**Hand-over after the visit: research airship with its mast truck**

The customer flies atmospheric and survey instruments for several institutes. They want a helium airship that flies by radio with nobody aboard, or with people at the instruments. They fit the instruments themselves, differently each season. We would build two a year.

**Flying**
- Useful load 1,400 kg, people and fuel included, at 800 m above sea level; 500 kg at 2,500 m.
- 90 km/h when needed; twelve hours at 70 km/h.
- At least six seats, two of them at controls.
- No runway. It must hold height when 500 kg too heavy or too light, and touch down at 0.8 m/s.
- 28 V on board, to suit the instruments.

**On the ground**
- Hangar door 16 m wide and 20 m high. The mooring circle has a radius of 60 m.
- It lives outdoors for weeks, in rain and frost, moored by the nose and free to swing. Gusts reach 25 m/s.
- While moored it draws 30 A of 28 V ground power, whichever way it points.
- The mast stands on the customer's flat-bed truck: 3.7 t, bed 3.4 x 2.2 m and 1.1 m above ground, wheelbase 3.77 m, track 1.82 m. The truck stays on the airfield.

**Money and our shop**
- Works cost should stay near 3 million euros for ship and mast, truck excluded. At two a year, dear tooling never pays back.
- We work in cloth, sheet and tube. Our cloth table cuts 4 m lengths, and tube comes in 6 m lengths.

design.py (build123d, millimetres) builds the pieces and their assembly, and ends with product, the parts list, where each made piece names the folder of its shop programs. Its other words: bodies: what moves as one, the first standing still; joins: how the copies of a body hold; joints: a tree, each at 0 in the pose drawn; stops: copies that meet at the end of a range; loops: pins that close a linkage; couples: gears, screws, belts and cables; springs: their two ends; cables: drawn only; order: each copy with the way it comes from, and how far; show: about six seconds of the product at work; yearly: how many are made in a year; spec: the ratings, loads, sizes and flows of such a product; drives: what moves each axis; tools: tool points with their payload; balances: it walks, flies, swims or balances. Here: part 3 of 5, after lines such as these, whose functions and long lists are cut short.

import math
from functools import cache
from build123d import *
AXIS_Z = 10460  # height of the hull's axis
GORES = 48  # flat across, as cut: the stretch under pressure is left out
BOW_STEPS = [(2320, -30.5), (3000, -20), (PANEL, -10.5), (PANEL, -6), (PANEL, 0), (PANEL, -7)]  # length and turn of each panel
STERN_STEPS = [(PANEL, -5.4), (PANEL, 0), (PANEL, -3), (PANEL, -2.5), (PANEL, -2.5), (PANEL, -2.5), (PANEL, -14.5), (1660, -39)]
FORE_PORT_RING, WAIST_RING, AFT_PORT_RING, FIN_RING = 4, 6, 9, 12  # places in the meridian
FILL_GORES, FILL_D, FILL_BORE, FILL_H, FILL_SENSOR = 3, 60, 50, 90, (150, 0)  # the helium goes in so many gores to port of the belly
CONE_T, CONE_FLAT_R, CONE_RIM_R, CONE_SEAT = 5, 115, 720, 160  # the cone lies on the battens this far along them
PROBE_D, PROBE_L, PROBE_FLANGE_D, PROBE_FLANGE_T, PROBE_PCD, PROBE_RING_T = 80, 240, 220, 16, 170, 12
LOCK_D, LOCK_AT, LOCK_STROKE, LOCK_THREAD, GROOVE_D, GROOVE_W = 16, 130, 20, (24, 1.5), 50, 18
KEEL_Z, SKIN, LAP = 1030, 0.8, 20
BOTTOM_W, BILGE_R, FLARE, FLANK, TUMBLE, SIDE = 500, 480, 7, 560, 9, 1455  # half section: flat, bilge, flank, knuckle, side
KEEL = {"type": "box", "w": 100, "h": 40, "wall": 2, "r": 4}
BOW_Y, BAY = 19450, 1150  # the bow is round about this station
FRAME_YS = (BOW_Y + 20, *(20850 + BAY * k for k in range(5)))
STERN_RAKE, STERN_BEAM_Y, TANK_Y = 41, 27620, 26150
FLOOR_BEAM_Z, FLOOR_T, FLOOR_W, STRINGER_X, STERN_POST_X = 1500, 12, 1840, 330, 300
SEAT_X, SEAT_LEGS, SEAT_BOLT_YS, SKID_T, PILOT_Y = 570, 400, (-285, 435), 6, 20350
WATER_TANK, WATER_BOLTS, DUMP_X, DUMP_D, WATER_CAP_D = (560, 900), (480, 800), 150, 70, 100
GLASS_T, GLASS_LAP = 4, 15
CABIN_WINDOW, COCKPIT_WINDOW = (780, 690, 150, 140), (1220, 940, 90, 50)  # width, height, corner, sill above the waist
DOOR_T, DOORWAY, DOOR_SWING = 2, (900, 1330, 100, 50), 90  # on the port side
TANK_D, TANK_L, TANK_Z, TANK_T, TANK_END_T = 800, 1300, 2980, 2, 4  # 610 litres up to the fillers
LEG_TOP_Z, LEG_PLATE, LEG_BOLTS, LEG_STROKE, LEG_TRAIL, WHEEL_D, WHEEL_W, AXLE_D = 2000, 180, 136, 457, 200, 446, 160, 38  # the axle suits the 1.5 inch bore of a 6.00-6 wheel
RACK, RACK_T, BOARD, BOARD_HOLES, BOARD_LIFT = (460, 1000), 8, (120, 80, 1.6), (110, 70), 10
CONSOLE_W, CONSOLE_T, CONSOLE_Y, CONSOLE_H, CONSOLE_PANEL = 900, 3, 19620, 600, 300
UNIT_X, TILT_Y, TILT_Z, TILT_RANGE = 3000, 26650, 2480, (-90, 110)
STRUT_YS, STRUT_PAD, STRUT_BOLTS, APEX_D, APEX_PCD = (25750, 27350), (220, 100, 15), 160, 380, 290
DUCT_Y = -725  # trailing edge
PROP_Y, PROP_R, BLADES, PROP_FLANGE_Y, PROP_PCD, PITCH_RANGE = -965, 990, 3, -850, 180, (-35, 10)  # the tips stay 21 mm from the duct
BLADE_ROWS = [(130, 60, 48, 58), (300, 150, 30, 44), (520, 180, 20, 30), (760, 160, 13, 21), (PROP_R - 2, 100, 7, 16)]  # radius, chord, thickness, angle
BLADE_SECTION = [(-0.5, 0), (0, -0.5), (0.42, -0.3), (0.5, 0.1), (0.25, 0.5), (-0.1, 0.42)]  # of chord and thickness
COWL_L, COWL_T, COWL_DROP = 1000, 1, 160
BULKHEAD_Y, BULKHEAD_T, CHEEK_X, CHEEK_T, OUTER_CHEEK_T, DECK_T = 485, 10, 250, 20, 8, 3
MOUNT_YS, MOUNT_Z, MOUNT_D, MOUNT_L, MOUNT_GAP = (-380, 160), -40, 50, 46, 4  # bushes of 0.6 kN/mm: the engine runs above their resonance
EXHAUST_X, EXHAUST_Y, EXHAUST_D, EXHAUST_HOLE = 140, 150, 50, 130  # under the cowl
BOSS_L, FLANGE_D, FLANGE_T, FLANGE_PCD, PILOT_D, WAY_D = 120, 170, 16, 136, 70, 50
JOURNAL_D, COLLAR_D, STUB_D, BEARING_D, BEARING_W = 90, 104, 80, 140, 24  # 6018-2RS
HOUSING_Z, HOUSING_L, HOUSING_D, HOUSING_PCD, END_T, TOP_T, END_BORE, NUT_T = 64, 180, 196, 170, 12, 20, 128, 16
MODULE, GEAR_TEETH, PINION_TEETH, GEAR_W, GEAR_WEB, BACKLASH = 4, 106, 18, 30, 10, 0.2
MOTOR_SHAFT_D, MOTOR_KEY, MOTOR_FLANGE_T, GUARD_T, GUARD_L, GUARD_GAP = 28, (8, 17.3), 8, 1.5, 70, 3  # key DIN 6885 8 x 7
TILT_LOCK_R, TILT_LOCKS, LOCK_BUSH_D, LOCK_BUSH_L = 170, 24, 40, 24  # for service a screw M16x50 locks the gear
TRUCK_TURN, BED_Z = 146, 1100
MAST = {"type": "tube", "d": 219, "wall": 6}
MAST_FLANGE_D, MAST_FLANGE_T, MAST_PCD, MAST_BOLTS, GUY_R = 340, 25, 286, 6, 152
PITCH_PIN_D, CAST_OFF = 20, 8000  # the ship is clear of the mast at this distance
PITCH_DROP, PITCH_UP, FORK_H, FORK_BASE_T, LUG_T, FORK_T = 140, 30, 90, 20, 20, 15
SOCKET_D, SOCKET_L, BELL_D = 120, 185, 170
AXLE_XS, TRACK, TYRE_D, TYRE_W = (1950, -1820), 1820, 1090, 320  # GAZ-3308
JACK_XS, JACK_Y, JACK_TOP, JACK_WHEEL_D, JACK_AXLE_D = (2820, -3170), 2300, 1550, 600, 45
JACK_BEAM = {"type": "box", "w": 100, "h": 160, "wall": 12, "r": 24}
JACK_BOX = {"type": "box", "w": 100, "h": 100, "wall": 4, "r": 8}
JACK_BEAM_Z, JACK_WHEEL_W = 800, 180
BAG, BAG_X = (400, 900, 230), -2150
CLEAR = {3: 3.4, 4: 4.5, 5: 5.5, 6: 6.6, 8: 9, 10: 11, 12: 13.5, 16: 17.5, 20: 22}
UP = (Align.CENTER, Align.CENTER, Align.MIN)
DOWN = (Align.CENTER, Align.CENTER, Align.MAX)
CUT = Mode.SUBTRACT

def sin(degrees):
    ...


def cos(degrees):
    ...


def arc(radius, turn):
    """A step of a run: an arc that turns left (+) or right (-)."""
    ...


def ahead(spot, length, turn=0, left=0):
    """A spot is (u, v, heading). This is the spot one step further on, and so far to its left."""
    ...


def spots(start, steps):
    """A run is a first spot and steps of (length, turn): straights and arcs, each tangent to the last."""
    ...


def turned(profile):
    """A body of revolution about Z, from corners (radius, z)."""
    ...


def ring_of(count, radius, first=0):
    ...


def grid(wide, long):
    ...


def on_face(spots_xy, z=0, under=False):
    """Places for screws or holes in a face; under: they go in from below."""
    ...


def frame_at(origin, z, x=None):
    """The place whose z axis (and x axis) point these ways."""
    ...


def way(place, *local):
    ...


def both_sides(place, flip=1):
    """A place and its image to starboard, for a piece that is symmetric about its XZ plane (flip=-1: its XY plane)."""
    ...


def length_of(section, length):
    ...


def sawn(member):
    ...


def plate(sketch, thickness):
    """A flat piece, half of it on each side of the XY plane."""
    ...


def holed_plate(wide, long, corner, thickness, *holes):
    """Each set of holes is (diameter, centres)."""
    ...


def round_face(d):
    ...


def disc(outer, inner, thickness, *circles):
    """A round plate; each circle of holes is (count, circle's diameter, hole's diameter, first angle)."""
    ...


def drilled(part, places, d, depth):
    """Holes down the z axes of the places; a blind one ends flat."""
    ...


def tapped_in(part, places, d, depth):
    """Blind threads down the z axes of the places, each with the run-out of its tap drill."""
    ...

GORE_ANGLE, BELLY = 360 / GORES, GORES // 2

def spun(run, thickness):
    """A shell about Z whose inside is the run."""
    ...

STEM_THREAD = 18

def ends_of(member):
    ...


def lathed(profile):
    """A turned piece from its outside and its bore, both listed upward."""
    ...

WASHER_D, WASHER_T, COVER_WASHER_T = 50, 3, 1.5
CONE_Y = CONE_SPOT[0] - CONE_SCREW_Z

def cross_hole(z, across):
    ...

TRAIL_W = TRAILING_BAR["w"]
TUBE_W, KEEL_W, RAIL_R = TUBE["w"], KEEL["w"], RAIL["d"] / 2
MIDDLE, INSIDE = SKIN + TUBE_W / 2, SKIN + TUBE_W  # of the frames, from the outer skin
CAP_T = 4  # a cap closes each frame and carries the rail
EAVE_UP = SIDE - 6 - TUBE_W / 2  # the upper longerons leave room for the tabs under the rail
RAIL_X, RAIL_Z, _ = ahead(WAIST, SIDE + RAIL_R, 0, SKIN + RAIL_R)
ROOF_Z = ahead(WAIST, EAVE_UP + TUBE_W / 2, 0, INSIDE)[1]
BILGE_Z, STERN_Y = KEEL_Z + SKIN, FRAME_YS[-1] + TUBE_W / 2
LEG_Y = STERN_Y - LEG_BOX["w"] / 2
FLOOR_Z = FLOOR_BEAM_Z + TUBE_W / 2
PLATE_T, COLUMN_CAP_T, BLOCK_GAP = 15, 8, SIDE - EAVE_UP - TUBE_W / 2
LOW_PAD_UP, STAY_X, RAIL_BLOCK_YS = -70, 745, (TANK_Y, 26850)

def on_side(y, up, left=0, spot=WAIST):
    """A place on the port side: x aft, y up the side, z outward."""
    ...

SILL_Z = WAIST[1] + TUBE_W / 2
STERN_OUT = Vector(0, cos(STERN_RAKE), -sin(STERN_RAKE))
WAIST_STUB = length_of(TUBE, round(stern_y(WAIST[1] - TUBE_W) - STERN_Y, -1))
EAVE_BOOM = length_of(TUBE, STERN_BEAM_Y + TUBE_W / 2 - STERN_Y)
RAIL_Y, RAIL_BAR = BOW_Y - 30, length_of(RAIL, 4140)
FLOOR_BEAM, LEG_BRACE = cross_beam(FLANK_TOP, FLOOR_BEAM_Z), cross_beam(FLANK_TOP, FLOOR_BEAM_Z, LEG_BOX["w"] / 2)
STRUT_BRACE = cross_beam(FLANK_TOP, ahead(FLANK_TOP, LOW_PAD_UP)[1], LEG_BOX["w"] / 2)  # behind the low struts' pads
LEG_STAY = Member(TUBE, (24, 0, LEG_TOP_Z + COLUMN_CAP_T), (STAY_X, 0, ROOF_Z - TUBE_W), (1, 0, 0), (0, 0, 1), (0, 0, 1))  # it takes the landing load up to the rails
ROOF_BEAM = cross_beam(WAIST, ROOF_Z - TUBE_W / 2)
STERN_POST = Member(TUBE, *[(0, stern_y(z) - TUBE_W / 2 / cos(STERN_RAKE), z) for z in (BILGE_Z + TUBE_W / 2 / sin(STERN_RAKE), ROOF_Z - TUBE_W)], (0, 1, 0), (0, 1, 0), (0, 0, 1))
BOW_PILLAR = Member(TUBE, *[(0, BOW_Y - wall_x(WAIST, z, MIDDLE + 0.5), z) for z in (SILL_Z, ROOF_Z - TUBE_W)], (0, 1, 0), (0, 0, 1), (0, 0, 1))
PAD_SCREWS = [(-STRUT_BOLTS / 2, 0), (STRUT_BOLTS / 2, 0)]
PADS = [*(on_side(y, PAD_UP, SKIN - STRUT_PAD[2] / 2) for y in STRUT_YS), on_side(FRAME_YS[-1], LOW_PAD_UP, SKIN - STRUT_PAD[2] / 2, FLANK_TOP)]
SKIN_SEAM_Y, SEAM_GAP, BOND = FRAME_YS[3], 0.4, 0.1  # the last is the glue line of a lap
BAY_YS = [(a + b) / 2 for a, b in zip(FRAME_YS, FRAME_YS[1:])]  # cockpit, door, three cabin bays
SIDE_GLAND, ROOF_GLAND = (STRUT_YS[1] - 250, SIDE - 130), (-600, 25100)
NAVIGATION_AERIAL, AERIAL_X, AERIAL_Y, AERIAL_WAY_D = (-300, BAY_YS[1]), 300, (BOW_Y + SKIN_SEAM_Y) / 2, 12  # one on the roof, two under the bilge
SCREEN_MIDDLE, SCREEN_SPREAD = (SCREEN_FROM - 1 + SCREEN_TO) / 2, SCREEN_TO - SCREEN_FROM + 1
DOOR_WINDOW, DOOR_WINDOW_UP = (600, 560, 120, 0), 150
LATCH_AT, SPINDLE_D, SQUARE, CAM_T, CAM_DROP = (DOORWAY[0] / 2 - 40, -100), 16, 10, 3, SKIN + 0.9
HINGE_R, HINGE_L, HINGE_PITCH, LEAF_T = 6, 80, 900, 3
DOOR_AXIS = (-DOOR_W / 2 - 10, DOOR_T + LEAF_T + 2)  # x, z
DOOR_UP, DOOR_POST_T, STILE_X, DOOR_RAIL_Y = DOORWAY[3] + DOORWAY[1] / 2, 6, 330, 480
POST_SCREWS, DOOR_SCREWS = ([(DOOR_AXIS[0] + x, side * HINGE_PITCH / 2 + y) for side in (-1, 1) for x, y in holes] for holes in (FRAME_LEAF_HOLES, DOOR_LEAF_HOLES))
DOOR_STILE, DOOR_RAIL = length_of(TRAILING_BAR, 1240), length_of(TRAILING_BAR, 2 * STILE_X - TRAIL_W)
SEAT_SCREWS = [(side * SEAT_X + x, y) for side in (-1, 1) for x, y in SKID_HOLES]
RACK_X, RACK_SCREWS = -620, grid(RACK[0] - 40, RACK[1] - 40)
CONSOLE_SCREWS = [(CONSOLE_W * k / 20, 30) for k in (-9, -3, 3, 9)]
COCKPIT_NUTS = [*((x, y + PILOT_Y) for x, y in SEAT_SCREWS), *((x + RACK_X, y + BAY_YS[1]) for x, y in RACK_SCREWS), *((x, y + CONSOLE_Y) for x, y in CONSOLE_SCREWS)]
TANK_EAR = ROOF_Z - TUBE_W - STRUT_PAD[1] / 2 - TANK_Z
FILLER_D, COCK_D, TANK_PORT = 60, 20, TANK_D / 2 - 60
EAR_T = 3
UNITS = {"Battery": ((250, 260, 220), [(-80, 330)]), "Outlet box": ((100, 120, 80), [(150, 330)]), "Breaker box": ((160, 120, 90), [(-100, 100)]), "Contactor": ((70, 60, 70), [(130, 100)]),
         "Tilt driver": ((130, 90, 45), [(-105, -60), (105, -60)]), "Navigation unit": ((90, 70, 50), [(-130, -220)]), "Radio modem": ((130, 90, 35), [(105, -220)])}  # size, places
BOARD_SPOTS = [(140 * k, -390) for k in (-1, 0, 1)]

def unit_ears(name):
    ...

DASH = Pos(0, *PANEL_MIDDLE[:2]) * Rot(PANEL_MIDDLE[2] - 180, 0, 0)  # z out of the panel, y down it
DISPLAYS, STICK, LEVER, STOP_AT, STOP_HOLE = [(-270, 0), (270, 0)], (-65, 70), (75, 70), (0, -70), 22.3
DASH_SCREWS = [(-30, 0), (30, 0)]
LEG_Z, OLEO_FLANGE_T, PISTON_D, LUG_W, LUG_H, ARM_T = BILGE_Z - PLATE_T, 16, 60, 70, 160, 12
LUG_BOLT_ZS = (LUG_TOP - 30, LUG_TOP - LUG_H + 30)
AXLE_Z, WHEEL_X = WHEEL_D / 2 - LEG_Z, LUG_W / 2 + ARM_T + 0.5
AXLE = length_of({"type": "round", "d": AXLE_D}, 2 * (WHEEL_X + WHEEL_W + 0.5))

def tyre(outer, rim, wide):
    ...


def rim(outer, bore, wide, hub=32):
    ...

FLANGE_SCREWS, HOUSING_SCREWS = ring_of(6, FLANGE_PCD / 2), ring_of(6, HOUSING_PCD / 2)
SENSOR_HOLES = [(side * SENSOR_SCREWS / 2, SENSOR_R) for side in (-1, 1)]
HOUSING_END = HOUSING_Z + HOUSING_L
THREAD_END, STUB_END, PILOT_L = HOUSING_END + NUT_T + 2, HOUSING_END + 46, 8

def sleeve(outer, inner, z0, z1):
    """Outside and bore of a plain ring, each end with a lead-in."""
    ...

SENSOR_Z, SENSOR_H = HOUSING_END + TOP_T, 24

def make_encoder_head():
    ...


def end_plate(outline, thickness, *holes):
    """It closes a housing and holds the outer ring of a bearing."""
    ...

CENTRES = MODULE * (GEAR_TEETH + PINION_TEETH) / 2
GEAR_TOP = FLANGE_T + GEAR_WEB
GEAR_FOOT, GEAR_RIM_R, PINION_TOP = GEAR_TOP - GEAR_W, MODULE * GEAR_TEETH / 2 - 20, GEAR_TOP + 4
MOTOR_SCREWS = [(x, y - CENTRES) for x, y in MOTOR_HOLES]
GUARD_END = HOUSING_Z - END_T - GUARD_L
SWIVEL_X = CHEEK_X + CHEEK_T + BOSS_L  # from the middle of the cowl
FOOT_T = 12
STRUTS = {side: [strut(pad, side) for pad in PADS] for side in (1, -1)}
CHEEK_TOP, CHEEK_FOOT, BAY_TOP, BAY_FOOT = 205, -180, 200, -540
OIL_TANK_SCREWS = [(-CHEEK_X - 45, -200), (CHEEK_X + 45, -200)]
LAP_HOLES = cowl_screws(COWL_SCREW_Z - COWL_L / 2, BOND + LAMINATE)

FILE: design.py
# ---------------------------------------------------------------- engine and propeller: z is forward along the crankshaft, y up
ENGINE_W, CRANK_D, CRANK_FLANGE_T, PROP_FLANGE_D = 2 * (CHEEK_X - MOUNT_L - MOUNT_GAP), 60, 18, 215
ENGINE_NOSE, HUB_R, SOCKET_R, HUB_FLANGE_T = -PROP_FLANGE_Y - CRANK_FLANGE_T - 12, 62, 33, 14
PROP_SCREWS = ring_of(6, PROP_PCD / 2, 30)
HUB_END, HUB_NOSE_R = 230, 45  # the first from the blades' plane
EXHAUST_PORT = frame_at((EXHAUST_X, -390, -EXHAUST_Y), (0, -1, 0))
ENGINE_PADS = [frame_at((side * ENGINE_W / 2, MOUNT_Z, -y), (side, 0, 0)) for side in (-1, 1) for y in MOUNT_YS]


def make_engine():
    """Four cylinders hang under the crankcase; supercharger, magnetos and generator are behind."""
    with BuildPart() as engine:
        with BuildSketch(Plane.XY.offset(-120)):
            RectangleRounded(260, 280, 70)
        extrude(amount=740)
        add(turned([(0, 620), (115, 620), (62, ENGINE_NOSE), (0, ENGINE_NOSE)]))
        add(turned([(0, -250), (110, -250), (150, -200), (150, -150), (100, -120), (0, -120)]))
        with Locations(*[frame_at((0, -140, 30 + 160 * k), (0, -1, 0)) for k in range(4)]):
            add(turned([(0, 0), *((r, z + 40 * n) for n in range(5) for r, z in ((58, 0), (58, 20), (76, 20), (76, 40))), (58, 200), (58, 250), (0, 250)]))
        with Locations((0, -430, 270)):
            Box(190, 90, 660)
        with Locations(EXHAUST_PORT):
            Cylinder(EXHAUST_D / 2, 40, align=DOWN)
        with Locations((EXHAUST_X, -330, 170)):
            Cylinder(45, 800)  # the silencer
            with Locations(*[(-50, 0, 160 * k - 140) for k in range(4)]):
                Box(100, 40, 40)
        with Locations(*[Pos(0, MOUNT_Z, -y) * Rot(0, 90, 0) for y in MOUNT_YS]):
            Cylinder(32, ENGINE_W)
        with Locations((0, 0, ENGINE_NOSE)):
            Cylinder(CRANK_D / 2 + 0.05, 200, align=DOWN, mode=CUT)
        with Locations((0, 0, ENGINE_NOSE - 100)):
            Cylinder(CRANK_D / 2 + 11, 20.2, mode=CUT)
    return drilled(engine.part, ENGINE_PADS, 12, 32)


def make_crankshaft():
    r, collar, face = CRANK_D / 2, ENGINE_NOSE - 100, -PROP_FLANGE_Y
    shaft = turned([(0, collar - 98), (r, collar - 98), (r, collar - 10), (r + 10, collar - 10), (r + 10, collar + 10), (r, collar + 10), (r, face - CRANK_FLANGE_T),
                    (PROP_FLANGE_D / 2, face - CRANK_FLANGE_T), (PROP_FLANGE_D / 2, face), (r, face), (r, face + 8), (0, face + 8)])
    return drilled(shaft, on_face(PROP_SCREWS, face), 12, CRANK_FLANGE_T)


def make_engine_mount():
    """Rubber between two sleeves; the inner one is screwed to the engine's pad."""
    r, far = MOUNT_D / 2 + 0.04, MOUNT_GAP + MOUNT_L
    return turned([(6.1, 0), (11, 0), (11, MOUNT_GAP), (r - 1, MOUNT_GAP), (r, MOUNT_GAP + 1), (r, far), (11, far), (11, far + MOUNT_GAP), (6.1, far + MOUNT_GAP)])


def make_exhaust_pipe():
    r = EXHAUST_D / 2
    return turned([(r - 1.2, 0), (r + 6, 0), (r + 6, 14), (r, 14), (r, 275), (r - 1.2, 275)])


def make_oil_tank():
    """z is aft from the bulkhead."""
    level = OIL_TANK_SCREWS[0][1]
    with BuildPart() as tank:
        with BuildSketch():
            with Locations((0, level)):
                RectangleRounded(380, 260, 90)
        extrude(amount=170)
        with Locations((0, level)):
            Box(2 * OIL_TANK_SCREWS[1][0] + 40, 80, 4, align=UP)
        with Locations(frame_at((0, level + 130, 85), (0, 1, 0))):
            Cylinder(30, 40, align=UP)
    return drilled(tank.part, on_face(OIL_TANK_SCREWS, 4), CLEAR[8], 4)


def blade_root(play):
    """About the blade's own axis. The three roots mesh at the hub's centre."""
    r = 24 + play
    return turned([(0, 0.6 - 20 * play), (r, 15 - 20 * play), (r, 70 - play), (r + 4, 70 - play), (r + 4, 85 + play), (r, 85 + play), (r, BLADE_ROWS[0][0]), (0, BLADE_ROWS[0][0])])


BLADE_PLACES = [frame_at((0, 0, 0), (cos(angle), sin(angle), 0), (-sin(angle), cos(angle), 0)) for angle in range(0, 360, 360 // BLADES)]


def make_propeller_hub():
    """The origin is in the blades' plane; the pitch motor is in the nose."""
    back = PROP_Y - PROP_FLANGE_Y
    with BuildPart() as hub:
        add(turned([(0, back + 9), (CRANK_D / 2 + 0.03, back + 9), (CRANK_D / 2 + 0.03, back), (PROP_FLANGE_D / 2, back), (PROP_FLANGE_D / 2, back + HUB_FLANGE_T), (HUB_R, back + HUB_FLANGE_T), (HUB_R, 70),
                    (HUB_NOSE_R, 90), (HUB_NOSE_R, HUB_END - 60), (20, HUB_END - 40), (20, HUB_END), (4, HUB_END), (4, HUB_END - 20), (0, HUB_END - 20)]))
        with Locations(*BLADE_PLACES):
            Cylinder(SOCKET_R, 115, align=UP)
            add(blade_root(0.05), mode=CUT)
    return drilled(hub.part, on_face(PROP_SCREWS, back + HUB_FLANGE_T), CLEAR[12], HUB_FLANGE_T)


def make_propeller_blade():
    with BuildPart() as blade:
        for radius, chord, thick, angle in BLADE_ROWS:
            with BuildSketch(Plane.XY.offset(radius)):
                Polygon(*[(x * chord, y * thick) for x, y in BLADE_SECTION], rotation=angle, align=None)
        loft()
        add(blade_root(0))
    return blade.part


SPINNER_T = 1.5
SPINNER_RUN = ((CLEAR[8] / 2, 0, 0), [(18, 0), arc(70, 42), arc(330, 34)])


SPINNER_WAIST = ahead(spots(*SPINNER_RUN)[2], *arc(330, 20))


def make_spinner_plate():
    """It centres the spinner on the hub's nose."""
    return disc(2 * round(SPINNER_WAIST[0] - 0.05, 1), 2 * HUB_NOSE_R + 0.4, SPINNER_T)


def make_spinner():
    return spun(SPINNER_RUN, SPINNER_T)


# ---------------------------------------------------------------- mast
PITCH_Z = AXIS_Z - PITCH_DROP
HEAD_Z = PITCH_Z - FORK_H - FORK_BASE_T  # the swivel hangs from here
MAST_TOP = HEAD_Z - SENSOR_Z
MAST_SECTION = (MAST_TOP - BED_Z) / 2
MAST_TUBE = length_of(MAST, MAST_SECTION - 2 * MAST_FLANGE_T)
MAST_SCREWS = ring_of(MAST_BOLTS, MAST_PCD / 2)
PROBE_Y = CONE_Y - CONE_T  # the probe points forward from here
MOUTH = PROBE_FLANGE_T + 14
SOCKET_PROFILE = ([(BELL_D / 2, MOUTH), (BELL_D / 2, MOUTH + 8), (SOCKET_D / 2, MOUTH + 45), (SOCKET_D / 2, MOUTH + SOCKET_L - 1), (SOCKET_D / 2 - 1, MOUTH + SOCKET_L)],
                  [(BELL_D / 2 - 12, MOUTH), (PROBE_D / 2, MOUTH + 40), (PROBE_D / 2, MOUTH + SOCKET_L)])


def make_mast_tube():
    return sawn(MAST_TUBE)


def make_mast_flange():
    return disc(MAST_FLANGE_D, 204, MAST_FLANGE_T, (MAST_BOLTS, MAST_PCD, CLEAR[16], 0), (4, 2 * GUY_R, 14, 45))  # the small holes take the guys


def make_mast_top():
    return end_plate(round_face(MAST_FLANGE_D), TOP_T, (4, SENSOR_HOLES), (CLEAR[16], MAST_SCREWS), (14, ring_of(4, GUY_R, 45)))


def make_housing_cap():
    return end_plate(round_face(HOUSING_D), END_T)


FORK_BASE_PROFILE = sleeve(FLANGE_D, PILOT_D, -FORK_BASE_T, 0)


def make_fork_base():
    return drilled(lathed(FORK_BASE_PROFILE), on_face(FLANGE_SCREWS), 12, FORK_BASE_T)


def make_fork_cheek():
    """The origin is on the pitch pin."""
    with BuildSketch() as outline:
        Polygon((-75, -FORK_H), (75, -FORK_H), (38, 12), (-38, 12), align=None)
        Circle(40)
        Circle(PITCH_PIN_D / 2 + 0.1, mode=CUT)
    return plate(outline.sketch, FORK_T)


def make_socket_lug():
    """x is aft and y up from the pitch pin. Its toe meets the fork's base when the tail is at its highest."""
    toe = [Vector(x, -FORK_H).rotate(Axis.Z, -PITCH_UP) for x in (-70, -45)]
    top, front, back = PITCH_DROP - SOCKET_D / 2, PROBE_Y - MOUTH - SOCKET_L + 5, PROBE_Y - MOUTH - 50
    with BuildSketch() as outline:
        Polygon((front, top), (toe[0].X, 0), *[(p.X, p.Y) for p in toe], (35, -45), (back, top - 30), (back, top), align=None)
        Circle(PITCH_PIN_D / 2 + 0.1, mode=CUT)
    return plate(outline.sketch, LUG_T)


def make_socket():
    return drilled(lathed(SOCKET_PROFILE), [cross_hole(LOCK_AT, SOCKET_D)], LOCK_THREAD[0], SOCKET_D / 2)


LOCK_REACH, LOCK_NOSE = (SOCKET_D - GROOVE_D) / 2 - 1, 18  # of the pin and of the thread, from the socket's outside


def make_lock_body():
    """Spring and solenoid are inside."""
    r, top = LOCK_D / 2 + 0.05, LOCK_STROKE + 30
    return turned([(r, -LOCK_NOSE), (LOCK_THREAD[0] / 2, -LOCK_NOSE), (LOCK_THREAD[0] / 2, 0), (17, 0), (17, 8), (32, 8), (32, top + 10), (r, top + 10), (r, top), (13, top), (13, 20), (r, 20)])


def make_lock_pin():
    r, top = LOCK_D / 2, LOCK_STROKE + 41
    return turned([(0, -LOCK_REACH), (r - 2, -LOCK_REACH), (r, 3 - LOCK_REACH), (r, 20), (12.9, 20), (12.9, 30), (r, 30), (r, top), (22, top + 10), (22, top + 22), (0, top + 26)])


def make_slip_ring_rotor():
    return turned([(STUB_D / 2, THREAD_END), (52, THREAD_END), (52, STUB_END), (STUB_D / 2, STUB_END)])


def make_slip_ring_stator():
    with BuildPart() as stator:
        add(turned([(52.1, THREAD_END + 3), (70, THREAD_END + 3), (70, STUB_END), (52.1, STUB_END)]))
        add(make_encoder_head())
    return stator.part


# ---------------------------------------------------------------- truck, as sold, and its outriggers
BED, CAB, CAB_W, CAB_FOOT, BONNET_W, WING_W = (-3150, 250, 2200), (300, 1680), 1900, 900, 1150, 2200
CAB_SIDE = [(CAB[0], CAB_FOOT), (CAB[1], CAB_FOOT), (CAB[1], 1700), (1480, 2400), (900, 2450), (CAB[0] + 40, 2430)]
SIDE_GLASS = [(630, 1700), (1480, 1700), (1330, 2260), (630, 2260)]
JACK_W = JACK_BEAM["w"]
JACK_BAR = length_of(JACK_BEAM, 2 * JACK_Y - JACK_W)
JACK_POST = length_of(JACK_BOX, JACK_TOP - JACK_WHEEL_D / 2 + JACK_W)
STUB_TAIL, SHACKLE_DOWN = JACK_W + 10, 30  # the stub passes through the post, and is welded on its inner side
STUB = length_of({"type": "round", "d": JACK_AXLE_D}, STUB_TAIL + JACK_WHEEL_W + 0.5)
JACK_HOLES = [(d, frame_at((0, JACK_W / 2, z), (0, 1, 0))) for d, z in ((JACK_AXLE_D, JACK_W), (14, JACK_POST.length - SHACKLE_DOWN))]


def across(corners, wide, corner=0):
    """A side view drawn across the truck."""
    with BuildPart() as body:
        with BuildSketch(Plane.XZ):
            Polygon(*corners, align=None)
            if corner:
                fillet(vertices(), corner)
        extrude(amount=wide / 2, both=True)
    return body.part


def make_truck_chassis():
    front, back = JACK_XS[0] - JACK_W / 2, JACK_XS[1] + JACK_W / 2
    with BuildPart() as chassis:
        with Locations((0, -400, 0), (0, 400, 0)):
            add(across([(back, 680), (front, 680), (front, CAB_FOOT), (BED[1], CAB_FOOT), (BED[1], BED_Z - 100), (back, BED_Z - 100)], 80))
        with Locations(((BED[0] + BED[1]) / 2, 0, BED_Z)):
            Box(BED[1] - BED[0], BED[2], 100, align=DOWN)
        with Locations((front - 100, 0, 780)):
            Box(120, WING_W, 180)  # bumper
        with Locations((-350, 0, 780)):
            Box(1300, 1900, 380)  # tanks and lockers
        with Locations(*[(x, 0, TYRE_D / 2) for x in AXLE_XS]):
            Cylinder(70, TRACK - TYRE_W, rotation=(90, 0, 0))
            Box(360, 360, 380)
            with GridLocations(0, 800, 1, 2):
                with Locations((0, 0, 100)):
                    Box(1200, 70, 80)  # springs
        with Locations(*on_face(MAST_SCREWS, BED_Z)):
            Cylinder(8, 30, align=DOWN, mode=CUT)
        Cylinder(30, 2 * BED_Z, align=UP, mode=CUT)  # the ground power lead comes up here
    return chassis.part


def make_truck_cab():
    with BuildPart() as cab:
        add(across(CAB_SIDE, CAB_W, 110))
        chamfer([edge for edge in cab.edges() if abs(edge.center().Y) > CAB_W / 2 - 1], 45)
        bonnet = across([(CAB[1] - 100, CAB_FOOT), (2880, CAB_FOOT), (2880, 1500), (CAB[1] - 100, 1700)], BONNET_W, 90)
        add(bonnet.chamfer(60, None, [edge for edge in bonnet.edges() if abs(edge.center().Y) > BONNET_W / 2 - 1]))
        add(across([(1200, CAB_FOOT), (1330, CAB_FOOT), (1560, 1170), (2420, 1170), (2560, CAB_FOOT), (2840, CAB_FOOT), (2800, 1300), (1500, 1340)], WING_W, 40))
        with Locations((AXLE_XS[0], 0, TYRE_D / 2)):
            with GridLocations(0, TRACK, 1, 2):
                Cylinder(TYRE_D / 2 + 70, TYRE_W + 100, rotation=(90, 0, 0), mode=CUT)
        with Locations(*[(2880, 0, z) for z in range(1020, 1400, 80)]):
            Box(40, 800, 35, mode=CUT)  # grille
        with Locations(*[frame_at((2790, side * 830, 1120), (1, 0, 0)) for side in (-1, 1)]):
            Cylinder(95, 60, align=UP)  # head lamps
        for side in (-1, 1):
            with Locations((560, side * CAB_W / 2, 1640)):
                Box(14, 16, 1320, mode=CUT)  # the door's seam
            with Locations((680, side * CAB_W / 2, 1560)):
                Box(150, 50, 30)  # its handle
            with Locations((1540, side * (CAB_W / 2 + 60), 1780)):
                Box(20, 260, 20)
            with Locations((1540, side * (CAB_W / 2 + 190), 1900)):
                Box(30, 150, 300)  # mirror
    return cab.part


def make_truck_side_glass():
    return across(SIDE_GLASS, 6, 60)


def make_truck_windscreen():
    return holed_plate(520, CAB_W - 260, 80, 6)


def make_truck_tyre():
    return tyre(TYRE_D, 470, TYRE_W)


def make_truck_wheel():
    return rim(470, 20, TYRE_W, 110)


def make_ballast_bag():
    with BuildPart() as bag:
        Box(*BAG, align=UP)
        fillet(bag.edges(), 0.3 * BAG[2])
    return bag.part


def make_jack_beam():
    return sawn(JACK_BAR)


def make_jack_post():
    post = sawn(JACK_POST)
    for d, at in JACK_HOLES:
        post = drilled(post, [at], d, JACK_W)
    return post


def make_jack_cap():
    return holed_plate(JACK_W, JACK_W, JACK_BOX["r"], CAP_T)


def make_jack_stub():
    return tapped_in(sawn(STUB), ends_of(STUB)[1:], 8, STEM_THREAD)


def make_jack_tyre():
    return tyre(JACK_WHEEL_D, JACK_WHEEL_D / 2, JACK_WHEEL_W)


def make_jack_wheel():
    return rim(JACK_WHEEL_D / 2, JACK_AXLE_D + 0.1, JACK_WHEEL_W, JACK_AXLE_D)


# ---------------------------------------------------------------- putting together
PLACES, BODIES, JOINS = {}, {"ground": []}, []
JOINTS, STOPS, LOOPS, COUPLES, SPRINGS, DRIVES = [], [], [], [], [], []
HERE = Location()
PORT, AFT, UPWARD, FORWARD, DOWNWARD = (1, 0, 0), (0, 1, 0), (0, 0, 1), (0, -1, 0), (0, 0, -1)
SIDES = {"port": 1, "starboard": -1}


def xyz(vector):
    return [round(v, 4) + 0.0 for v in Vector(vector)]


class Group:
    """Pieces that are put together aside, in order. Their places count from the group's own."""

    def __init__(self, name, body, place=HERE):
        self.name, self.body, self.place, self.steps = name, body, place, []

    def put(self, piece, *places, body=None):
        known = PLACES.setdefault(piece, [])
        names = [f"{piece}-{len(known) + k + 1}" for k in range(len(places))]
        known += [self.place * at for at in places]
        BODIES.setdefault(body or self.body, []).extend(names)
        return names

    def step(self, names, side, travel, at=HERE):
        self.steps.append({"put": list(names), "from": xyz(way(self.place * at, *side).normalized()), "travel": travel})

    def fit(self, piece, places, own=UPWARD, travel=100, body=None):
        """Each copy comes from this side of its own place, one after the other."""
        names = self.put(piece, *places, body=body)
        for name, at in zip(names, places):
            self.step([name], own, travel, at)
        return names

    def lay(self, piece, places, side=UPWARD, travel=100, body=None):
        """All copies come at once, from this side of the group."""
        names = self.put(piece, *places, body=body)
        self.step(names, side, travel)
        return names

    def screw(self, d, length, places, body=None):
        names = self.put(f"Screw M{d}x{length}", *places, body=body)
        self.step(names, UPWARD, length + 2, places[0])
        return names

    def bolt(self, d, length, grip, places, body=None):
        self.screw(d, length, places, body)
        self.step(self.put(f"Nut M{d}", *[at * Pos(0, 0, -grip) * Rot(180, 0, 0) for at in places], body=body), DOWNWARD, length - grip + 2, places[0])

    def bolt_flanges(self, d, length, grip, places):
        """Round a column, each screw and nut comes in from the side. Without a grip the screws go into threads."""
        for at in within(self.place, places):
            for piece, place, travel in ((f"Screw M{d}x{length}", at, length), (f"Nut M{d}", at * Pos(0, 0, -grip) * Rot(180, 0, 0), length - grip))[:2 if grip else 1]:
                self.steps.append({"put": self.put(piece, self.place.inverse() * place), "path": [xyz(way(place, 0, 0, travel + 2)), xyz((at.position.X, at.position.Y))]})

    def take(self, other, *path):
        """A finished group goes in along these moves, counted from its place outward."""
        moves = [way(self.place, *move) for move in path]
        how = {"path": [xyz(move) for move in moves]} if len(moves) > 1 else {"from": xyz(moves[0].normalized()), "travel": round(moves[0].length)}
        self.steps += [{"group": other.name, "steps": other.steps}, {"put": ["@" + other.name], **how}]


def join(how, ones, others):
    """Pair by pair, or each of many to one. Between cloths a weld is a heat seal under tapes, which are left out."""
    count = max(len(ones), len(others))
    JOINS.extend([ones[k % len(ones)], others[k % len(others)], how] for k in range(count))


def joint(name, kind, on, place, axis=UPWARD, moves=None, **words):
    JOINTS.append({"name": name, "type": kind, "on": on, "moves": moves or name, "at": xyz(place.position), "axis": xyz(way(place, *axis)), **words})


def stop(name, at, one, other):
    STOPS.append({"joint": name, "at": at, "between": [one[0], other[0]]})


def drive(name, fixed, moving, rated, peak, speed, brake):
    DRIVES.append({"joint": name, "by": [fixed[0], moving[0]], "rated": rated, "peak": peak, "speed": speed, "brake": brake})


def within(place, places):
    return [place * at for at in places]


# ---------------------------------------------------------------- gondola
def lengthwise(y, up):
    return both_sides(on_side(y, up, MIDDLE) * Rot(0, 90, 0))


def across_section(y):
    """Port and starboard, for a piece that follows the half section."""
    return [Pos(0, y, 0) * Rot(0, 0, turn) for turn in (-90, 90)]

def weld_frame():
    frame, got = Group("gondola frame", "ship"), {}
    keel = frame.lay("Keel", [frame_at((0, BOW_Y, BILGE_Z + KEEL["h"] / 2), AFT, PORT)])
    column = frame.lay("Leg column", [Pos(0, LEG_Y, BILGE_Z)], AFT)
    ribs = [frame.fit("Frame", across_section(y), AFT) for y in FRAME_YS]
    for pair in ribs:
        join("weld", pair, column if pair is ribs[-1] else keel)
    join("weld", column, keel)
    beams = [frame.lay("Floor beam", [Pos(0, y, 0) * FLOOR_BEAM.place]) for y in FRAME_YS[:-1]]
    beams.append(frame.lay("Leg brace", [at * Rot(0, 0, 90) * LEG_BRACE.place for at in across_section(FRAME_YS[-1])], AFT))
    join("weld", beams[-1], column)
    for pair, beam in zip(ribs, beams):
        join("weld", pair, beam)
    waists, eaves, stringers = [], [], []
    for bay, y in enumerate(FRAME_YS[:-1]):
        piece, start = "Cabin longeron" if bay else "Cockpit longeron", y + TUBE_W / 2
        waists.append(frame.fit(piece, lengthwise(start, 0), (-1, 0, 0)))
        eaves.append(frame.fit(piece, lengthwise(start, EAVE_UP), (-1, 0, 0)))
        stringers.append(frame.lay(piece, [frame_at((side * STRINGER_X, start, FLOOR_BEAM_Z), AFT, PORT) for side in SIDES.values()]))
        for end in (bay, bay + 1):
            join("weld", waists[-1] + eaves[-1], ribs[end])
            join("weld", stringers[-1], beams[end])
    stubs, booms = frame.lay("Waist stub", lengthwise(STERN_Y, 0), AFT), frame.lay("Eave boom", lengthwise(STERN_Y, EAVE_UP), AFT)
    join("weld", stubs + booms, ribs[-1])
    for pair, up, member in ((stubs, 0, WAIST_STUB), (booms, EAVE_UP, EAVE_BOOM)):
        join("weld", frame.lay("Frame cap", lengthwise(STERN_Y + member.length + CAP_T / 2, up), AFT), pair)
    join("weld", frame.lay("Keel cap", [frame_at((0, BOW_Y - CAP_T / 2, BILGE_Z + KEEL["h"] / 2), AFT, PORT)], FORWARD), keel)
    tops = frame.lay("Roof beam", [Pos(0, y, 0) * ROOF_BEAM.place for y in (*FRAME_YS, TANK_Y, STERN_BEAM_Y)], DOWNWARD)
    for top, pair in zip(tops, [*ribs, booms, booms]):
        join("weld", [top], pair)
    halves = [Pos(0, FRAME_YS[-1], 0) * Rot(0, 0, turn) for turn in (0, 180)]
    braces, cap = frame.lay("Strut brace", [at * STRUT_BRACE.place for at in halves], AFT), frame.lay("Column cap", [Pos(0, LEG_Y, LEG_TOP_Z + COLUMN_CAP_T / 2)])
    stays = frame.lay("Leg stay", [at * LEG_STAY.place for at in halves], AFT)
    for ones, others in ((braces + cap, column), (braces, ribs[-1]), (stays, cap), (stays, [tops[len(FRAME_YS) - 1]])):
        join("weld", ones, others)
    join("weld", frame.fit("Door post", [on_side(BAY_YS[1] + POST_SCREWS[0][0], EAVE_UP / 2, SKIN + DOOR_POST_T / 2)]), waists[1][:1] + eaves[1][:1])
    posts = frame.lay("Stern post", [Pos(side * STERN_POST_X, 0, 0) * STERN_POST.place for side in SIDES.values()], AFT)
    join("weld", posts, ribs[-1])
    join("weld", posts, tops[-1:])
    sill, brow = (frame.lay(piece, [frame_at((0, BOW_Y, z - KEEL["h"] / 2), PORT, UPWARD)], FORWARD) for piece, z in (("Sill hoop", SILL_Z), ("Brow hoop", ROOF_Z)))
    pillar = frame.lay("Bow pillar", [BOW_PILLAR.place], FORWARD, 150)
    for hoop in (sill, brow):
        join("weld", hoop, ribs[0] + pillar)
    caps = [frame.lay("Frame cap", both_sides(on_side(y, SIDE - CAP_T / 2, MIDDLE) * Rot(-90, 0, 0))) for y in FRAME_YS]
    blocks = [frame.lay("Rail block", both_sides(on_side(y, SIDE - BLOCK_GAP / 2, MIDDLE) * Rot(-90, 0, 0))) for y in RAIL_BLOCK_YS]
    rails = [frame.lay("Rail", [frame_at((side * RAIL_X, RAIL_Y + k * RAIL_BAR.length, RAIL_Z), AFT, PORT) for side in SIDES.values()]) for k in (0, 1)]
    join("weld", *rails)
    for pair, y, side in zip(rails, (RAIL_Y - CAP_T / 2, RAIL_Y + 2 * RAIL_BAR.length + CAP_T / 2), (FORWARD, AFT)):
        join("weld", frame.lay("Rail cap", both_sides(frame_at((RAIL_X, y, RAIL_Z), AFT, PORT), -1), side), pair)
    for k, pair in enumerate(ribs):
        join("weld", caps[k] * 2, pair + rails[k > 3])
    for pair in blocks:
        join("weld", pair * 2, booms + rails[1])
    for pad, holders in zip(PADS, ([rails[1], booms], [rails[1], booms], [ribs[-1]])):
        pair = frame.fit("Pad", both_sides(pad))
        for holder in holders:
            join("weld", pair, holder)
    join("weld", frame.lay("Pad", both_sides(frame_at(((TANK_L - STRUT_PAD[2]) / 2, TANK_Y, TANK_Z + TANK_EAR), PORT, AFT)), DOWNWARD), tops[-2:-1])
    join("weld", frame.lay("Leg plate", [Pos(0, LEG_Y, BILGE_Z - PLATE_T / 2)], DOWNWARD), column + keel)
    got.update(ribs=ribs, keel=keel, beams=beams, waists=waists, eaves=eaves, stringers=stringers, stubs=stubs, booms=booms, tops=tops, posts=posts, sill=sill, brow=brow, rails=rails)
    return frame, got


RACK_PLACE, CONSOLE_PLACE = Pos(RACK_X, BAY_YS[1], FLOOR_Z + FLOOR_T), Pos(0, CONSOLE_Y, FLOOR_Z + FLOOR_T)


def build_rack():
    rack = Group("rack", "ship", RACK_PLACE * Pos(0, 0, RACK_T))
    rack.lay("Rack plate", [Pos(0, 0, -RACK_T / 2)])
    holes = [(x + u, y + v) for x, y in BOARD_SPOTS for u, v in grid(*BOARD_HOLES)]
    rack.lay("Board spacer", on_face(holes))
    rack.lay("Control board", on_face(BOARD_SPOTS, BOARD_LIFT))
    rack.screw(3, 16, on_face(holes, BOARD_LIFT + BOARD[2]))
    for name, (_, places) in reversed(UNITS.items()):
        rack.lay(name, on_face(places))
        rack.screw(5, 10, on_face([(x + u, y + v) for x, y in places for u, v in unit_ears(name)], EAR_T))
    return rack


def build_console():
    console = Group("console", "ship", CONSOLE_PLACE)
    console.lay("Console", [HERE])
    for piece, spots_xy in (("Display", DISPLAYS), ("Control stick", [STICK]), ("Thrust lever", [LEVER]), ("Stop button", [STOP_AT])):
        console.fit(piece, within(DASH, on_face(spots_xy)))
    console.screw(5, 12, within(DASH, on_face([(x + u, y + v) for x, y in (*DISPLAYS, STICK, LEVER) for u, v in DASH_SCREWS], -CONSOLE_T, under=True)))
    for piece in ("Stop nut", "Stop contacts"):
        console.fit(piece, [DASH * Pos(*STOP_AT)], DOWNWARD, 30)
    return console


def build_fuel_tank():
    tank = Group("fuel tank", "ship", Pos(0, TANK_Y, TANK_Z))
    shell = tank.lay("Fuel tank shell", [Rot(180, 0, 0)])
    ends = both_sides(frame_at(((TANK_L + TANK_END_T) / 2, 0, 0), PORT, AFT), -1)
    for at, side in zip(ends, SIDES.values()):
        end = tank.lay("Fuel tank end", [at], (side, 0, 0))
        join("weld", end, shell)
        for piece, z in (("Filler", TANK_PORT), ("Fuel cock", -TANK_PORT)):
            join("weld", tank.fit(piece, [frame_at((side * (TANK_L / 2 + TANK_END_T), 0, z), (side, 0, 0))]), end)
    return tank


def build_leg():
    place = Pos(0, LEG_Y, LEG_Z)
    leg, arms = Group("leg", "leg", place), Group("trailing arms", "leg", place)
    cylinder, piston = leg.put("Oleo cylinder", HERE, body="ship"), leg.put("Oleo piston", HERE)
    leg.step(cylinder + piston, UPWARD, 100)
    axle = arms.lay("Axle", [frame_at((-AXLE.length / 2, LEG_TRAIL, AXLE_Z), PORT)])
    for side in SIDES.values():
        join("weld", arms.lay("Trailing arm", [frame_at((side * (LUG_W + ARM_T) / 2, 0, 0), PORT, AFT)], (side, 0, 0), 200), axle)
    leg.take(arms, (0, 0, -150))
    leg.bolt(16, 120, LUG_W + 2 * ARM_T, [cross_hole(z, LUG_W + 2 * ARM_T) for z in LUG_BOLT_ZS])
    joint("leg", "turn-slide", "ship", place, range=[0, LEG_STROKE], holds_by="load")
    for at in (0, LEG_STROKE):
        stop("leg.slide", at, piston, cylinder)
    for name, side in SIDES.items():
        hub = frame_at((side * WHEEL_X, LEG_TRAIL, AXLE_Z), (side, 0, 0))
        leg.step([*leg.put("Leg wheel", hub, body=f"{name} wheel"), *leg.put("Leg tyre", hub, body=f"{name} wheel")], UPWARD, 180, hub)
        leg.fit("End washer", [hub * Pos(0, 0, WHEEL_W + 0.5 + WASHER_T / 2)])
        leg.screw(8, 16, [hub * Pos(0, 0, WHEEL_W + 0.5 + WASHER_T)])
        joint(f"{name} wheel", "hinge", "leg", place * hub)
    return leg


DOOR_PLACE = on_side(BAY_YS[1], DOOR_UP)


def plugged(group, piece, member):
    bar = group.lay(piece, [HERE])
    join("press", group.fit("Bar plug", ends_of(member), UPWARD, 20), bar)
    return bar


def hang_door(gondola, surround):
    place = DOOR_PLACE
    door = Group("door", "door", place)
    leaf = door.lay("Door", [Pos(0, 0, DOOR_T / 2)])
    join("glue", door.lay("Door window", [Pos(0, DOOR_WINDOW_UP, -GLASS_T / 2)], DOWNWARD), leaf)
    for side in (-1, 1):
        stile = Group(f"door stile {side}", "door", place * frame_at((side * STILE_X, -DOOR_STILE.length / 2, -TRAIL_W / 2), AFT, PORT))
        join("glue", plugged(stile, "Door stile", DOOR_STILE), leaf)
        door.take(stile, (0, 0, -100))
    join("glue", door.lay("Door rail", [frame_at((-DOOR_RAIL.length / 2, side * DOOR_RAIL_Y, -TRAIL_W / 2), PORT, AFT) for side in (-1, 1)], DOWNWARD), leaf)
    latch = Pos(*LATCH_AT)
    door.lay("Door handle", [latch], body="latch")
    washer = door.lay("Friction washer", [latch * Pos(0, 0, -CAM_DROP / 2)], DOWNWARD, body="latch")
    door.lay("Latch cam", [latch * Pos(0, 0, -CAM_DROP) * Rot(0, 0, -90)], DOWNWARD, body="latch")
    door.lay("Cover washer", [latch * Pos(0, 0, -CAM_DROP - CAM_T - COVER_WASHER_T / 2)], DOWNWARD, body="latch")
    door.screw(6, 12, on_face([LATCH_AT], -CAM_DROP - CAM_T - COVER_WASHER_T, under=True), "latch")
    gondola.take(door, way(place, -25, 0, 0), way(place, 0, 0, 200))
    hinges, hung = [Pos(DOOR_AXIS[0], side * HINGE_PITCH / 2, DOOR_AXIS[1]) for side in (-1, 1)], Group("hinges", "ship", place)
    fixed, moving = hung.put("Hinge frame leaf", *hinges), hung.put("Hinge door leaf", *hinges, body="door")
    for pair in zip(fixed, moving):
        hung.step(list(pair), UPWARD, 50)
    hung.screw(5, 10, on_face(POST_SCREWS, LEAF_T))
    hung.bolt(5, 16, DOOR_AXIS[1], on_face(DOOR_SCREWS, DOOR_AXIS[1]), "door")
    gondola.steps += hung.steps
    joint("door", "hinge", "ship", place * hinges[0], FORWARD, range=[0, DOOR_SWING], after={"latch": 90}, holds_by="hand")
    joint("latch", "hinge", "door", place * latch, holds_by=[washer[0], leaf[0]])
    stop("door", 0, leaf, surround)
    stop("door", DOOR_SWING, moving, fixed)


def fit_out(gondola, got):
    gondola.take(build_fuel_tank(), (0, 0, -110), (0, -220, 0), (2200, 0, 0))
    for side in SIDES.values():
        gondola.screw(12, 16, within(frame_at((side * (TANK_L / 2 + TANK_END_T), TANK_Y, TANK_Z + TANK_EAR), (side, 0, 0), AFT), on_face(PAD_SCREWS)))
    gondola.lay("Water tank", [Pos(0, y, FLOOR_Z) for y in BAY_YS[2:]], UPWARD, 2700)
    for bay in (4, 3, 2):
        floor = gondola.lay("Cabin floor", [Pos(0, BAY_YS[bay], FLOOR_Z + FLOOR_T / 2)], FORWARD, 7000)
        join("glue", floor, got["stringers"][bay])
        join("press", gondola.lay("Tee nut", on_face([(u, BAY_YS[bay] + v) for u, v in SEAT_SCREWS], FLOOR_Z, under=True), DOWNWARD, 20), floor)
    floor = gondola.lay("Cockpit floor", [Pos(0, BOW_Y, FLOOR_Z + FLOOR_T / 2)], FORWARD, 3700)
    join("glue", floor, got["stringers"][0] + got["stringers"][1])
    join("press", gondola.lay("Tee nut", on_face(COCKPIT_NUTS, FLOOR_Z, under=True), DOWNWARD, 20), floor)
    tank_screws = [(u, y + v) for y in BAY_YS[2:] for u, v in grid(*WATER_BOLTS)]
    gondola.lay("End washer", on_face(tank_screws, FLOOR_Z + FLOOR_T + WASHER_T / 2))
    gondola.screw(8, 30, on_face(tank_screws, FLOOR_Z + FLOOR_T + WASHER_T))
    rows = (PILOT_Y, *BAY_YS[2:])
    for side in SIDES.values():
        gondola.lay("Seat", [Pos(side * SEAT_X, y, FLOOR_Z + FLOOR_T) for y in rows], (-side * 0.1, 0, 1), 2200)
    gondola.screw(8, 20, on_face([(u, y + v) for y in rows for u, v in SEAT_SCREWS], FLOOR_Z + FLOOR_T + SKID_T))
    gondola.take(build_rack(), (250, 0, 2200))
    gondola.screw(8, 20, within(RACK_PLACE, on_face(RACK_SCREWS, RACK_T)))
    gondola.take(build_console(), (0, 250, 20), (0, 0, 2200))
    gondola.screw(8, 16, within(CONSOLE_PLACE, on_face(CONSOLE_SCREWS, CONSOLE_T)))


def glazed(gondola, piece, at, side, window, places):
    """A flat side, with its panes bonded behind it."""
    group = Group(f"{piece} {side}", "ship", at)
    skin = group.lay(piece, [HERE])
    join("glue", group.lay(window, [Pos(x, y, -side * (SKIN + GLASS_T) / 2) for x, y in places], (0, 0, -side)), skin)
    gondola.take(group, way(at, 0, 0, 200 * side))
    return skin


def cover(gondola, got):
    ribs, tops, out = got["ribs"], got["tops"], (0, cos(FLARE), -sin(FLARE))
    fore = gondola.fit("Fore bilge skin", across_section((BOW_Y + SKIN_SEAM_Y) / 2), out, 1200)
    aft = [gondola.fit(f"{name.title()} aft bilge skin", [at], out, 1200)[0] for name, at in zip(SIDES, across_section(SKIN_SEAM_Y))]
    for k, pair in enumerate(ribs):
        join("glue", fore if k < 4 else aft, pair)
    join("glue", aft, ribs[3])
    join("glue", gondola.lay("Radio aerial", on_face([(side * AERIAL_X, AERIAL_Y) for side in SIDES.values()], KEEL_Z, under=True), DOWNWARD), fore)
    flats = both_sides(on_side(BOW_Y, 0, SKIN / 2), -1)
    windows = lambda size, ys: [(y - BOW_Y, size[3] + size[1] / 2) for y in ys]
    cockpit = [glazed(gondola, "Cockpit side", at, side, "Cockpit window", windows(COCKPIT_WINDOW, BAY_YS[:1]))[0] for at, side in zip(flats, SIDES.values())]
    cabin = [glazed(gondola, "Cabin side", at, side, "Cabin window", windows(CABIN_WINDOW, BAY_YS[2:]))[0] for at, side in zip(flats, SIDES.values())]
    bay = gondola.fit("Door surround", flats[:1]) + gondola.fit("Blank side", flats[1:], DOWNWARD)
    quarter = gondola.fit("Aft side", flats[:1]) + gondola.fit("Aft side", flats[1:], DOWNWARD)
    for pair, waist, eave in zip((cockpit, bay, cabin, cabin, cabin, quarter), got["waists"] + [got["stubs"]], got["eaves"] + [got["booms"]]):
        join("glue", pair, waist)
        join("glue", pair, eave)
    hang_door(gondola, bay[:1])
    on_roof = Pos(0, BOW_Y, ROOF_Z + SKIN / 2)
    for piece, beams, side, travel in (("Cabin roof", tops[2:6], AFT, 5800), ("Fore roof", tops[:3] + got["brow"], FORWARD, 3700), ("Aft roof", tops[5:], AFT, 2400)):
        join("glue", gondola.lay(piece, [on_roof], side, travel), beams)
    gondola.fit("Grommet", [*both_sides(on_side(*SIDE_GLAND, SKIN / 2)), Pos(*ROOF_GLAND, ROOF_Z + SKIN / 2)], travel=20)
    join("glue", gondola.fit("Navigation aerial", [Pos(*NAVIGATION_AERIAL, ROOF_Z + SKIN)]), ["Fore roof-1"])
    stern = frame_at(Vector(0, STERN_Y, BILGE_Z) + STERN_OUT * SKIN / 2, STERN_OUT, (-1, 0, 0))
    for at, post in zip((stern * Rot(0, 180, 0), stern), got["posts"]):
        join("glue", gondola.lay("Stern plate", [at], AFT), [post])
    bow = Group("bow", "ship", Pos(0, BOW_Y, 0) * Rot(0, 0, 180))
    skin = bow.lay("Bow skin", [HERE])
    join("glue", bow.fit("Windscreen", [Rot(0, 0, side * SCREEN_MIDDLE) for side in SIDES.values()], FORWARD), skin)
    gondola.take(bow, (0, -1100, 0))
    join("glue", skin, got["sill"] + got["brow"])
    join("glue", gondola.fit("Chin", [bow.place], AFT, 1100), skin + fore)


# ---------------------------------------------------------------- swivels and power units
def fill_housing(group, turning):
    """The housing with its bearings. Returns their inner rings."""
    group.lay("Housing", [HERE])
    group.lay("Bearing spacer", [HERE], UPWARD, 200)
    inner = []
    for z, side in ((HOUSING_Z, DOWNWARD), (HOUSING_END - BEARING_W, UPWARD)):
        inner += group.put("Bearing inner", Pos(0, 0, z), body=turning)
        group.step(inner[-1:] + group.put("Bearing outer", Pos(0, 0, z)), side, 40)
    return inner


def close_housing(group, piece, top):
    z = HOUSING_END + TOP_T / 2 if top else HOUSING_Z - END_T / 2
    return group.lay(piece, [Pos(0, 0, z)], UPWARD if top else DOWNWARD)


def housing_screws(group, top):
    group.screw(10, 40 if top else 30, on_face(HOUSING_SCREWS, SENSOR_Z if top else HOUSING_Z - END_T, under=not top))


def swivel_at(side):
    """The pinion lies aft, where the vanes never come."""
    return frame_at((side * (UNIT_X - SWIVEL_X), TILT_Y, TILT_Z), (-side, 0, 0), (0, 0, -side))


def unit_at(side):
    return Pos(side * UNIT_X, TILT_Y, TILT_Z)


ENGINE = frame_at((0, 0, 0), FORWARD, PORT)


def build_power_unit(name, side):
    body, rotor = f"{name} unit", f"{name} propeller"
    unit = Group(body, body, unit_at(side))
    swivel, hub = unit_at(side).inverse() * swivel_at(side), ENGINE * Pos(0, 0, -PROP_Y)
    cheeks = [unit.lay(piece, [frame_at((k * side * (CHEEK_X + thickness / 2), 0, 0), PORT, AFT)])[0] for piece, k, thickness in (("Inner cheek", -1, CHEEK_T), ("Outer cheek", 1, OUTER_CHEEK_T))]
    pads = within(ENGINE, ENGINE_PADS)
    cups = unit.fit("Mount cup", [at * Pos(0, 0, MOUNT_GAP) for at in pads], DOWNWARD)
    join("weld", cups, [cheeks[at.position.X * side > 0] for at in pads])
    deck = unit.lay("Deck", [Pos(0, 0, CHEEK_TOP - DECK_T / 2)])
    join("weld", deck, cheeks)
    walls = [unit.lay("Bulkhead", [ENGINE * Pos(0, 0, k * (BULKHEAD_Y + BULKHEAD_T / 2))], (0, -k, 0))[0] for k in (1, -1)]
    for wall in walls:
        join("weld", [wall], cheeks + deck)
    arm = unit.fit("Boss", [swivel])
    join("weld", arm, cheeks[:1])
    shield = frame_at((-side * (SWIVEL_X + GUARD_END - 1.5 * GUARD_T - GUARD_GAP), 0, 0), PORT, AFT)
    join("weld", unit.lay("Guard disc", [shield], (-side, 0, 0)), arm)
    vanes = [unit.fit(piece, [frame_at((0, 0, 0), Vector(out).cross(Vector(AFT)), out)], (1, aft, 0), 200)[0]
             for piece, out, aft in (("Top vane", UPWARD, 0), ("Side vane", (-1, 0, 0), 1), ("Keel vane", DOWNWARD, 0), ("Side vane", PORT, 1))]
    join("weld", vanes, walls[:1])
    join("weld", vanes[::2], walls[1:])
    join("weld", [vanes[2 - side]], cheeks[:1])
    halves = unit.fit("Duct half", [ENGINE * Pos(0, 0, -DUCT_Y) * Rot(0, 0, turn) for turn in (45, 225)], UPWARD, 460)
    join("weld", halves[:1], [halves[1], *vanes[:2]])
    join("weld", halves[1:], vanes[2:])

    engine, crank = unit.put("Engine", ENGINE), unit.put("Crankshaft", ENGINE, body=rotor)
    unit.step(engine + crank, AFT, 1400)
    join("press", unit.fit("Engine mount", pads, UPWARD, 220), cups)
    unit.fit("Screw M12x80", [at * Pos(0, 0, MOUNT_L + 2 * MOUNT_GAP) for at in pads], UPWARD, 220)
    unit.lay("Blind grommet", [shield * Pos(MOUNT_YS[1], MOUNT_Z)], (-side, 0, 0), 40)
    unit.fit("Exhaust pipe", [ENGINE * EXHAUST_PORT])
    aft = frame_at((0, BULKHEAD_Y + BULKHEAD_T, 0), AFT, (-1, 0, 0))
    unit.fit("Oil tank", [aft])
    unit.screw(8, 12, within(aft, on_face(OIL_TANK_SCREWS, 4)))
    for piece, up in (("hood", 1), ("pan", -1)):
        unit.steps.append({"put": unit.put(f"{name.title()} {piece}", Rot(0, 0, -90 * side)), "path": [[0, 0, up * 100], [0, 200, 0], [0, 0, up * 700]]})
    for piece, at, travel in (("Cowl bowl", ENGINE * Pos(0, 0, COWL_L / 2), 700), ("Cowl tail", frame_at((0, COWL_L / 2, 0), AFT, (-1, 0, 0)), 250)):
        unit.fit(piece, [at], UPWARD, travel)
        unit.fit("Screw M5x12", within(at, LAP_HOLES), UPWARD, 15)

    boss = unit.put("Propeller hub", hub, body=rotor)
    blades = [unit.put("Propeller blade", hub * at, body=f"{name} blade {k + 1}")[0] for k, at in enumerate(BLADE_PLACES)]
    unit.step(boss + blades, FORWARD, 400)
    unit.screw(12, 30, within(hub, on_face(PROP_SCREWS, PROP_Y - PROP_FLANGE_Y + HUB_FLANGE_T)), rotor)
    spinner = Group(f"{name} spinner", rotor, unit.place * hub * Pos(0, 0, HUB_END) * Rot(180, 0, 0))
    join("weld", spinner.lay("Spinner", [HERE]), spinner.lay("Spinner plate", [Pos(0, 0, SPINNER_WAIST[1] + SPINNER_T / 2)]))
    unit.take(spinner, (0, -200, 0))
    unit.screw(8, 16, [hub * Pos(0, 0, HUB_END + SPINNER_T)], rotor)
    joint(rotor, "hinge", body, unit.place * hub)
    drive(rotor, engine, crank, 360, 400, 18000, False)
    for k, at in enumerate(BLADE_PLACES):
        joint(f"{name} blade {k + 1}", "hinge", rotor, unit.place * hub * at, range=list(PITCH_RANGE))
        if k:
            COUPLES.append({"follows": f"{name} blade {k + 1}", "drive": f"{name} blade 1", "ratio": 1, "between": [blades[k], blades[0]], "unit": True})
    drive(f"{name} blade 1", boss, blades, 60, 90, 5, True)

    trunnion = unit.fit("Trunnion", [swivel])
    gear = unit.fit("Tilt gear", [swivel], UPWARD, 320)
    unit.screw(12, 45, within(swivel, on_face(FLANGE_SCREWS, GEAR_TOP)))
    return unit, trunnion, gear


def build_outrigger(gondola, name, side):
    body, swivel = f"{name} unit", swivel_at(side)
    tripod = Group(f"{name} tripod", "ship")
    apex = tripod.fit("Apex plate", [swivel * Pos(0, 0, HOUSING_END + TOP_T / 2)])
    feet = [both_sides(pad * Pos(0, 0, (STRUT_PAD[2] + FOOT_T) / 2))[side < 0] for pad in PADS]
    for which, member, foot in zip(("fore", "aft", "low"), STRUTS[side], feet):
        tube = tripod.fit(f"{name.title()} {which} strut", [member.place])
        join("weld", tube, apex + tripod.fit("Strut foot", [foot], DOWNWARD))
    gondola.take(tripod, (side * 300, 0, 0))
    for foot in feet:
        gondola.screw(12, 25, within(foot, on_face(PAD_SCREWS, FOOT_T / 2)))

    case = Group(f"{name} tilt drive", "ship", swivel)
    inner = fill_housing(case, body)
    cap = Group(f"{name} motor plate", "ship", swivel)
    base = close_housing(cap, "Motor plate", False)
    join("weld", cap.lay("Lock bush", [Pos(0, TILT_LOCK_R, HOUSING_Z - END_T - LOCK_BUSH_L / 2)], DOWNWARD), base)
    guard = cap.lay("Gear guard", [frame_at((0, 0, HOUSING_Z - END_T), (0, 1, 0), DOWNWARD)], DOWNWARD)
    join("weld", guard, base + cap.lay("Guard lid", [Pos(0, 0, GUARD_END - GUARD_T / 2)], DOWNWARD))
    cap.screw(16, 30, [Pos(0, TILT_LOCK_R, HOUSING_Z)])
    case.take(cap, (0, 0, -100))
    housing_screws(case, False)
    axis, rotor = Pos(0, -CENTRES, 0), f"{name} pinion"
    geared = Group(f"{name} tilt motor", rotor, swivel * axis)
    motor, shaft = geared.put("Gear motor", HERE, body="ship"), geared.put("Gear motor shaft", Rot(0, 0, 90))
    geared.step(motor + shaft, UPWARD, 200)
    pinion = geared.lay("Tilt pinion", [Rot(0, 0, 90)], DOWNWARD, 60)
    geared.lay("End washer", [Pos(0, 0, GEAR_FOOT - WASHER_T / 2)], DOWNWARD, 40)
    geared.screw(8, 16, on_face([(0, 0)], GEAR_FOOT - WASHER_T, under=True))
    case.take(geared, (0, 0, 280))
    case.screw(8, 20, on_face(MOTOR_SCREWS, HOUSING_Z + MOTOR_FLANGE_T))
    gondola.take(case, (side * 200, 0, 0))

    end = Group(name, "ship", swivel)
    housing_screws(end, True)
    unit, trunnion, gear = build_power_unit(name, side)
    end.take(unit, (0, 0, -320))
    join("press", inner, trunnion)
    end.lay("Shaft nut", [Pos(0, 0, HOUSING_END)], body=body)
    join("clamp", end.lay("Encoder ring", [HERE], body=body), trunnion)
    end.lay("Encoder head", [HERE])
    end.screw(4, 35, on_face(SENSOR_HOLES, SENSOR_Z + SENSOR_H))
    gondola.steps += end.steps
    joint(f"{name} tilt", "hinge", "ship", unit_at(side), (-1, 0, 0), body, range=list(TILT_RANGE))
    joint(rotor, "hinge", "ship", swivel * axis, (0, 0, side))
    COUPLES.append({"follows": rotor, "drive": f"{name} tilt", "ratio": -GEAR_TEETH / PINION_TEETH, "between": pinion + gear})
    drive(f"{name} tilt", motor, shaft, 1250, 1880, 10, True)  # the worm locks itself


def build_gondola():
    frame, got = weld_frame()
    gondola = Group("gondola", "ship")
    gondola.steps += frame.steps
    fit_out(gondola, got)
    cover(gondola, got)
    gondola.take(build_leg(), (0, 0, -920))
    gondola.screw(12, 30, within(Pos(0, LEG_Y, LEG_Z), on_face(grid(LEG_BOLTS, LEG_BOLTS), -OLEO_FLANGE_T, under=True)))
    for name, side in SIDES.items():
        build_outrigger(gondola, name, side)
    return gondola, got["rails"]


# ---------------------------------------------------------------- envelope
RING_PIECES = [*(f"Bow panel {k + 1}" for k in range(len(BOW_STEPS))), "Waist panel", "Waist panel", *(f"Stern panel {k + 1}" for k in range(len(STERN_STEPS)))]
PORT_PANELS = {(FORE_PORT_RING, BELLY): "Fore port panel", (AFT_PORT_RING, BELLY): "Aft port panel", (WAIST_RING, BELLY // 2): "Helium port panel", (WAIST_RING, GORES - BELLY // 2): "Helium port panel",
               (WAIST_RING, BELLY - FILL_GORES): "Helium port panel"}
PANELS = {}
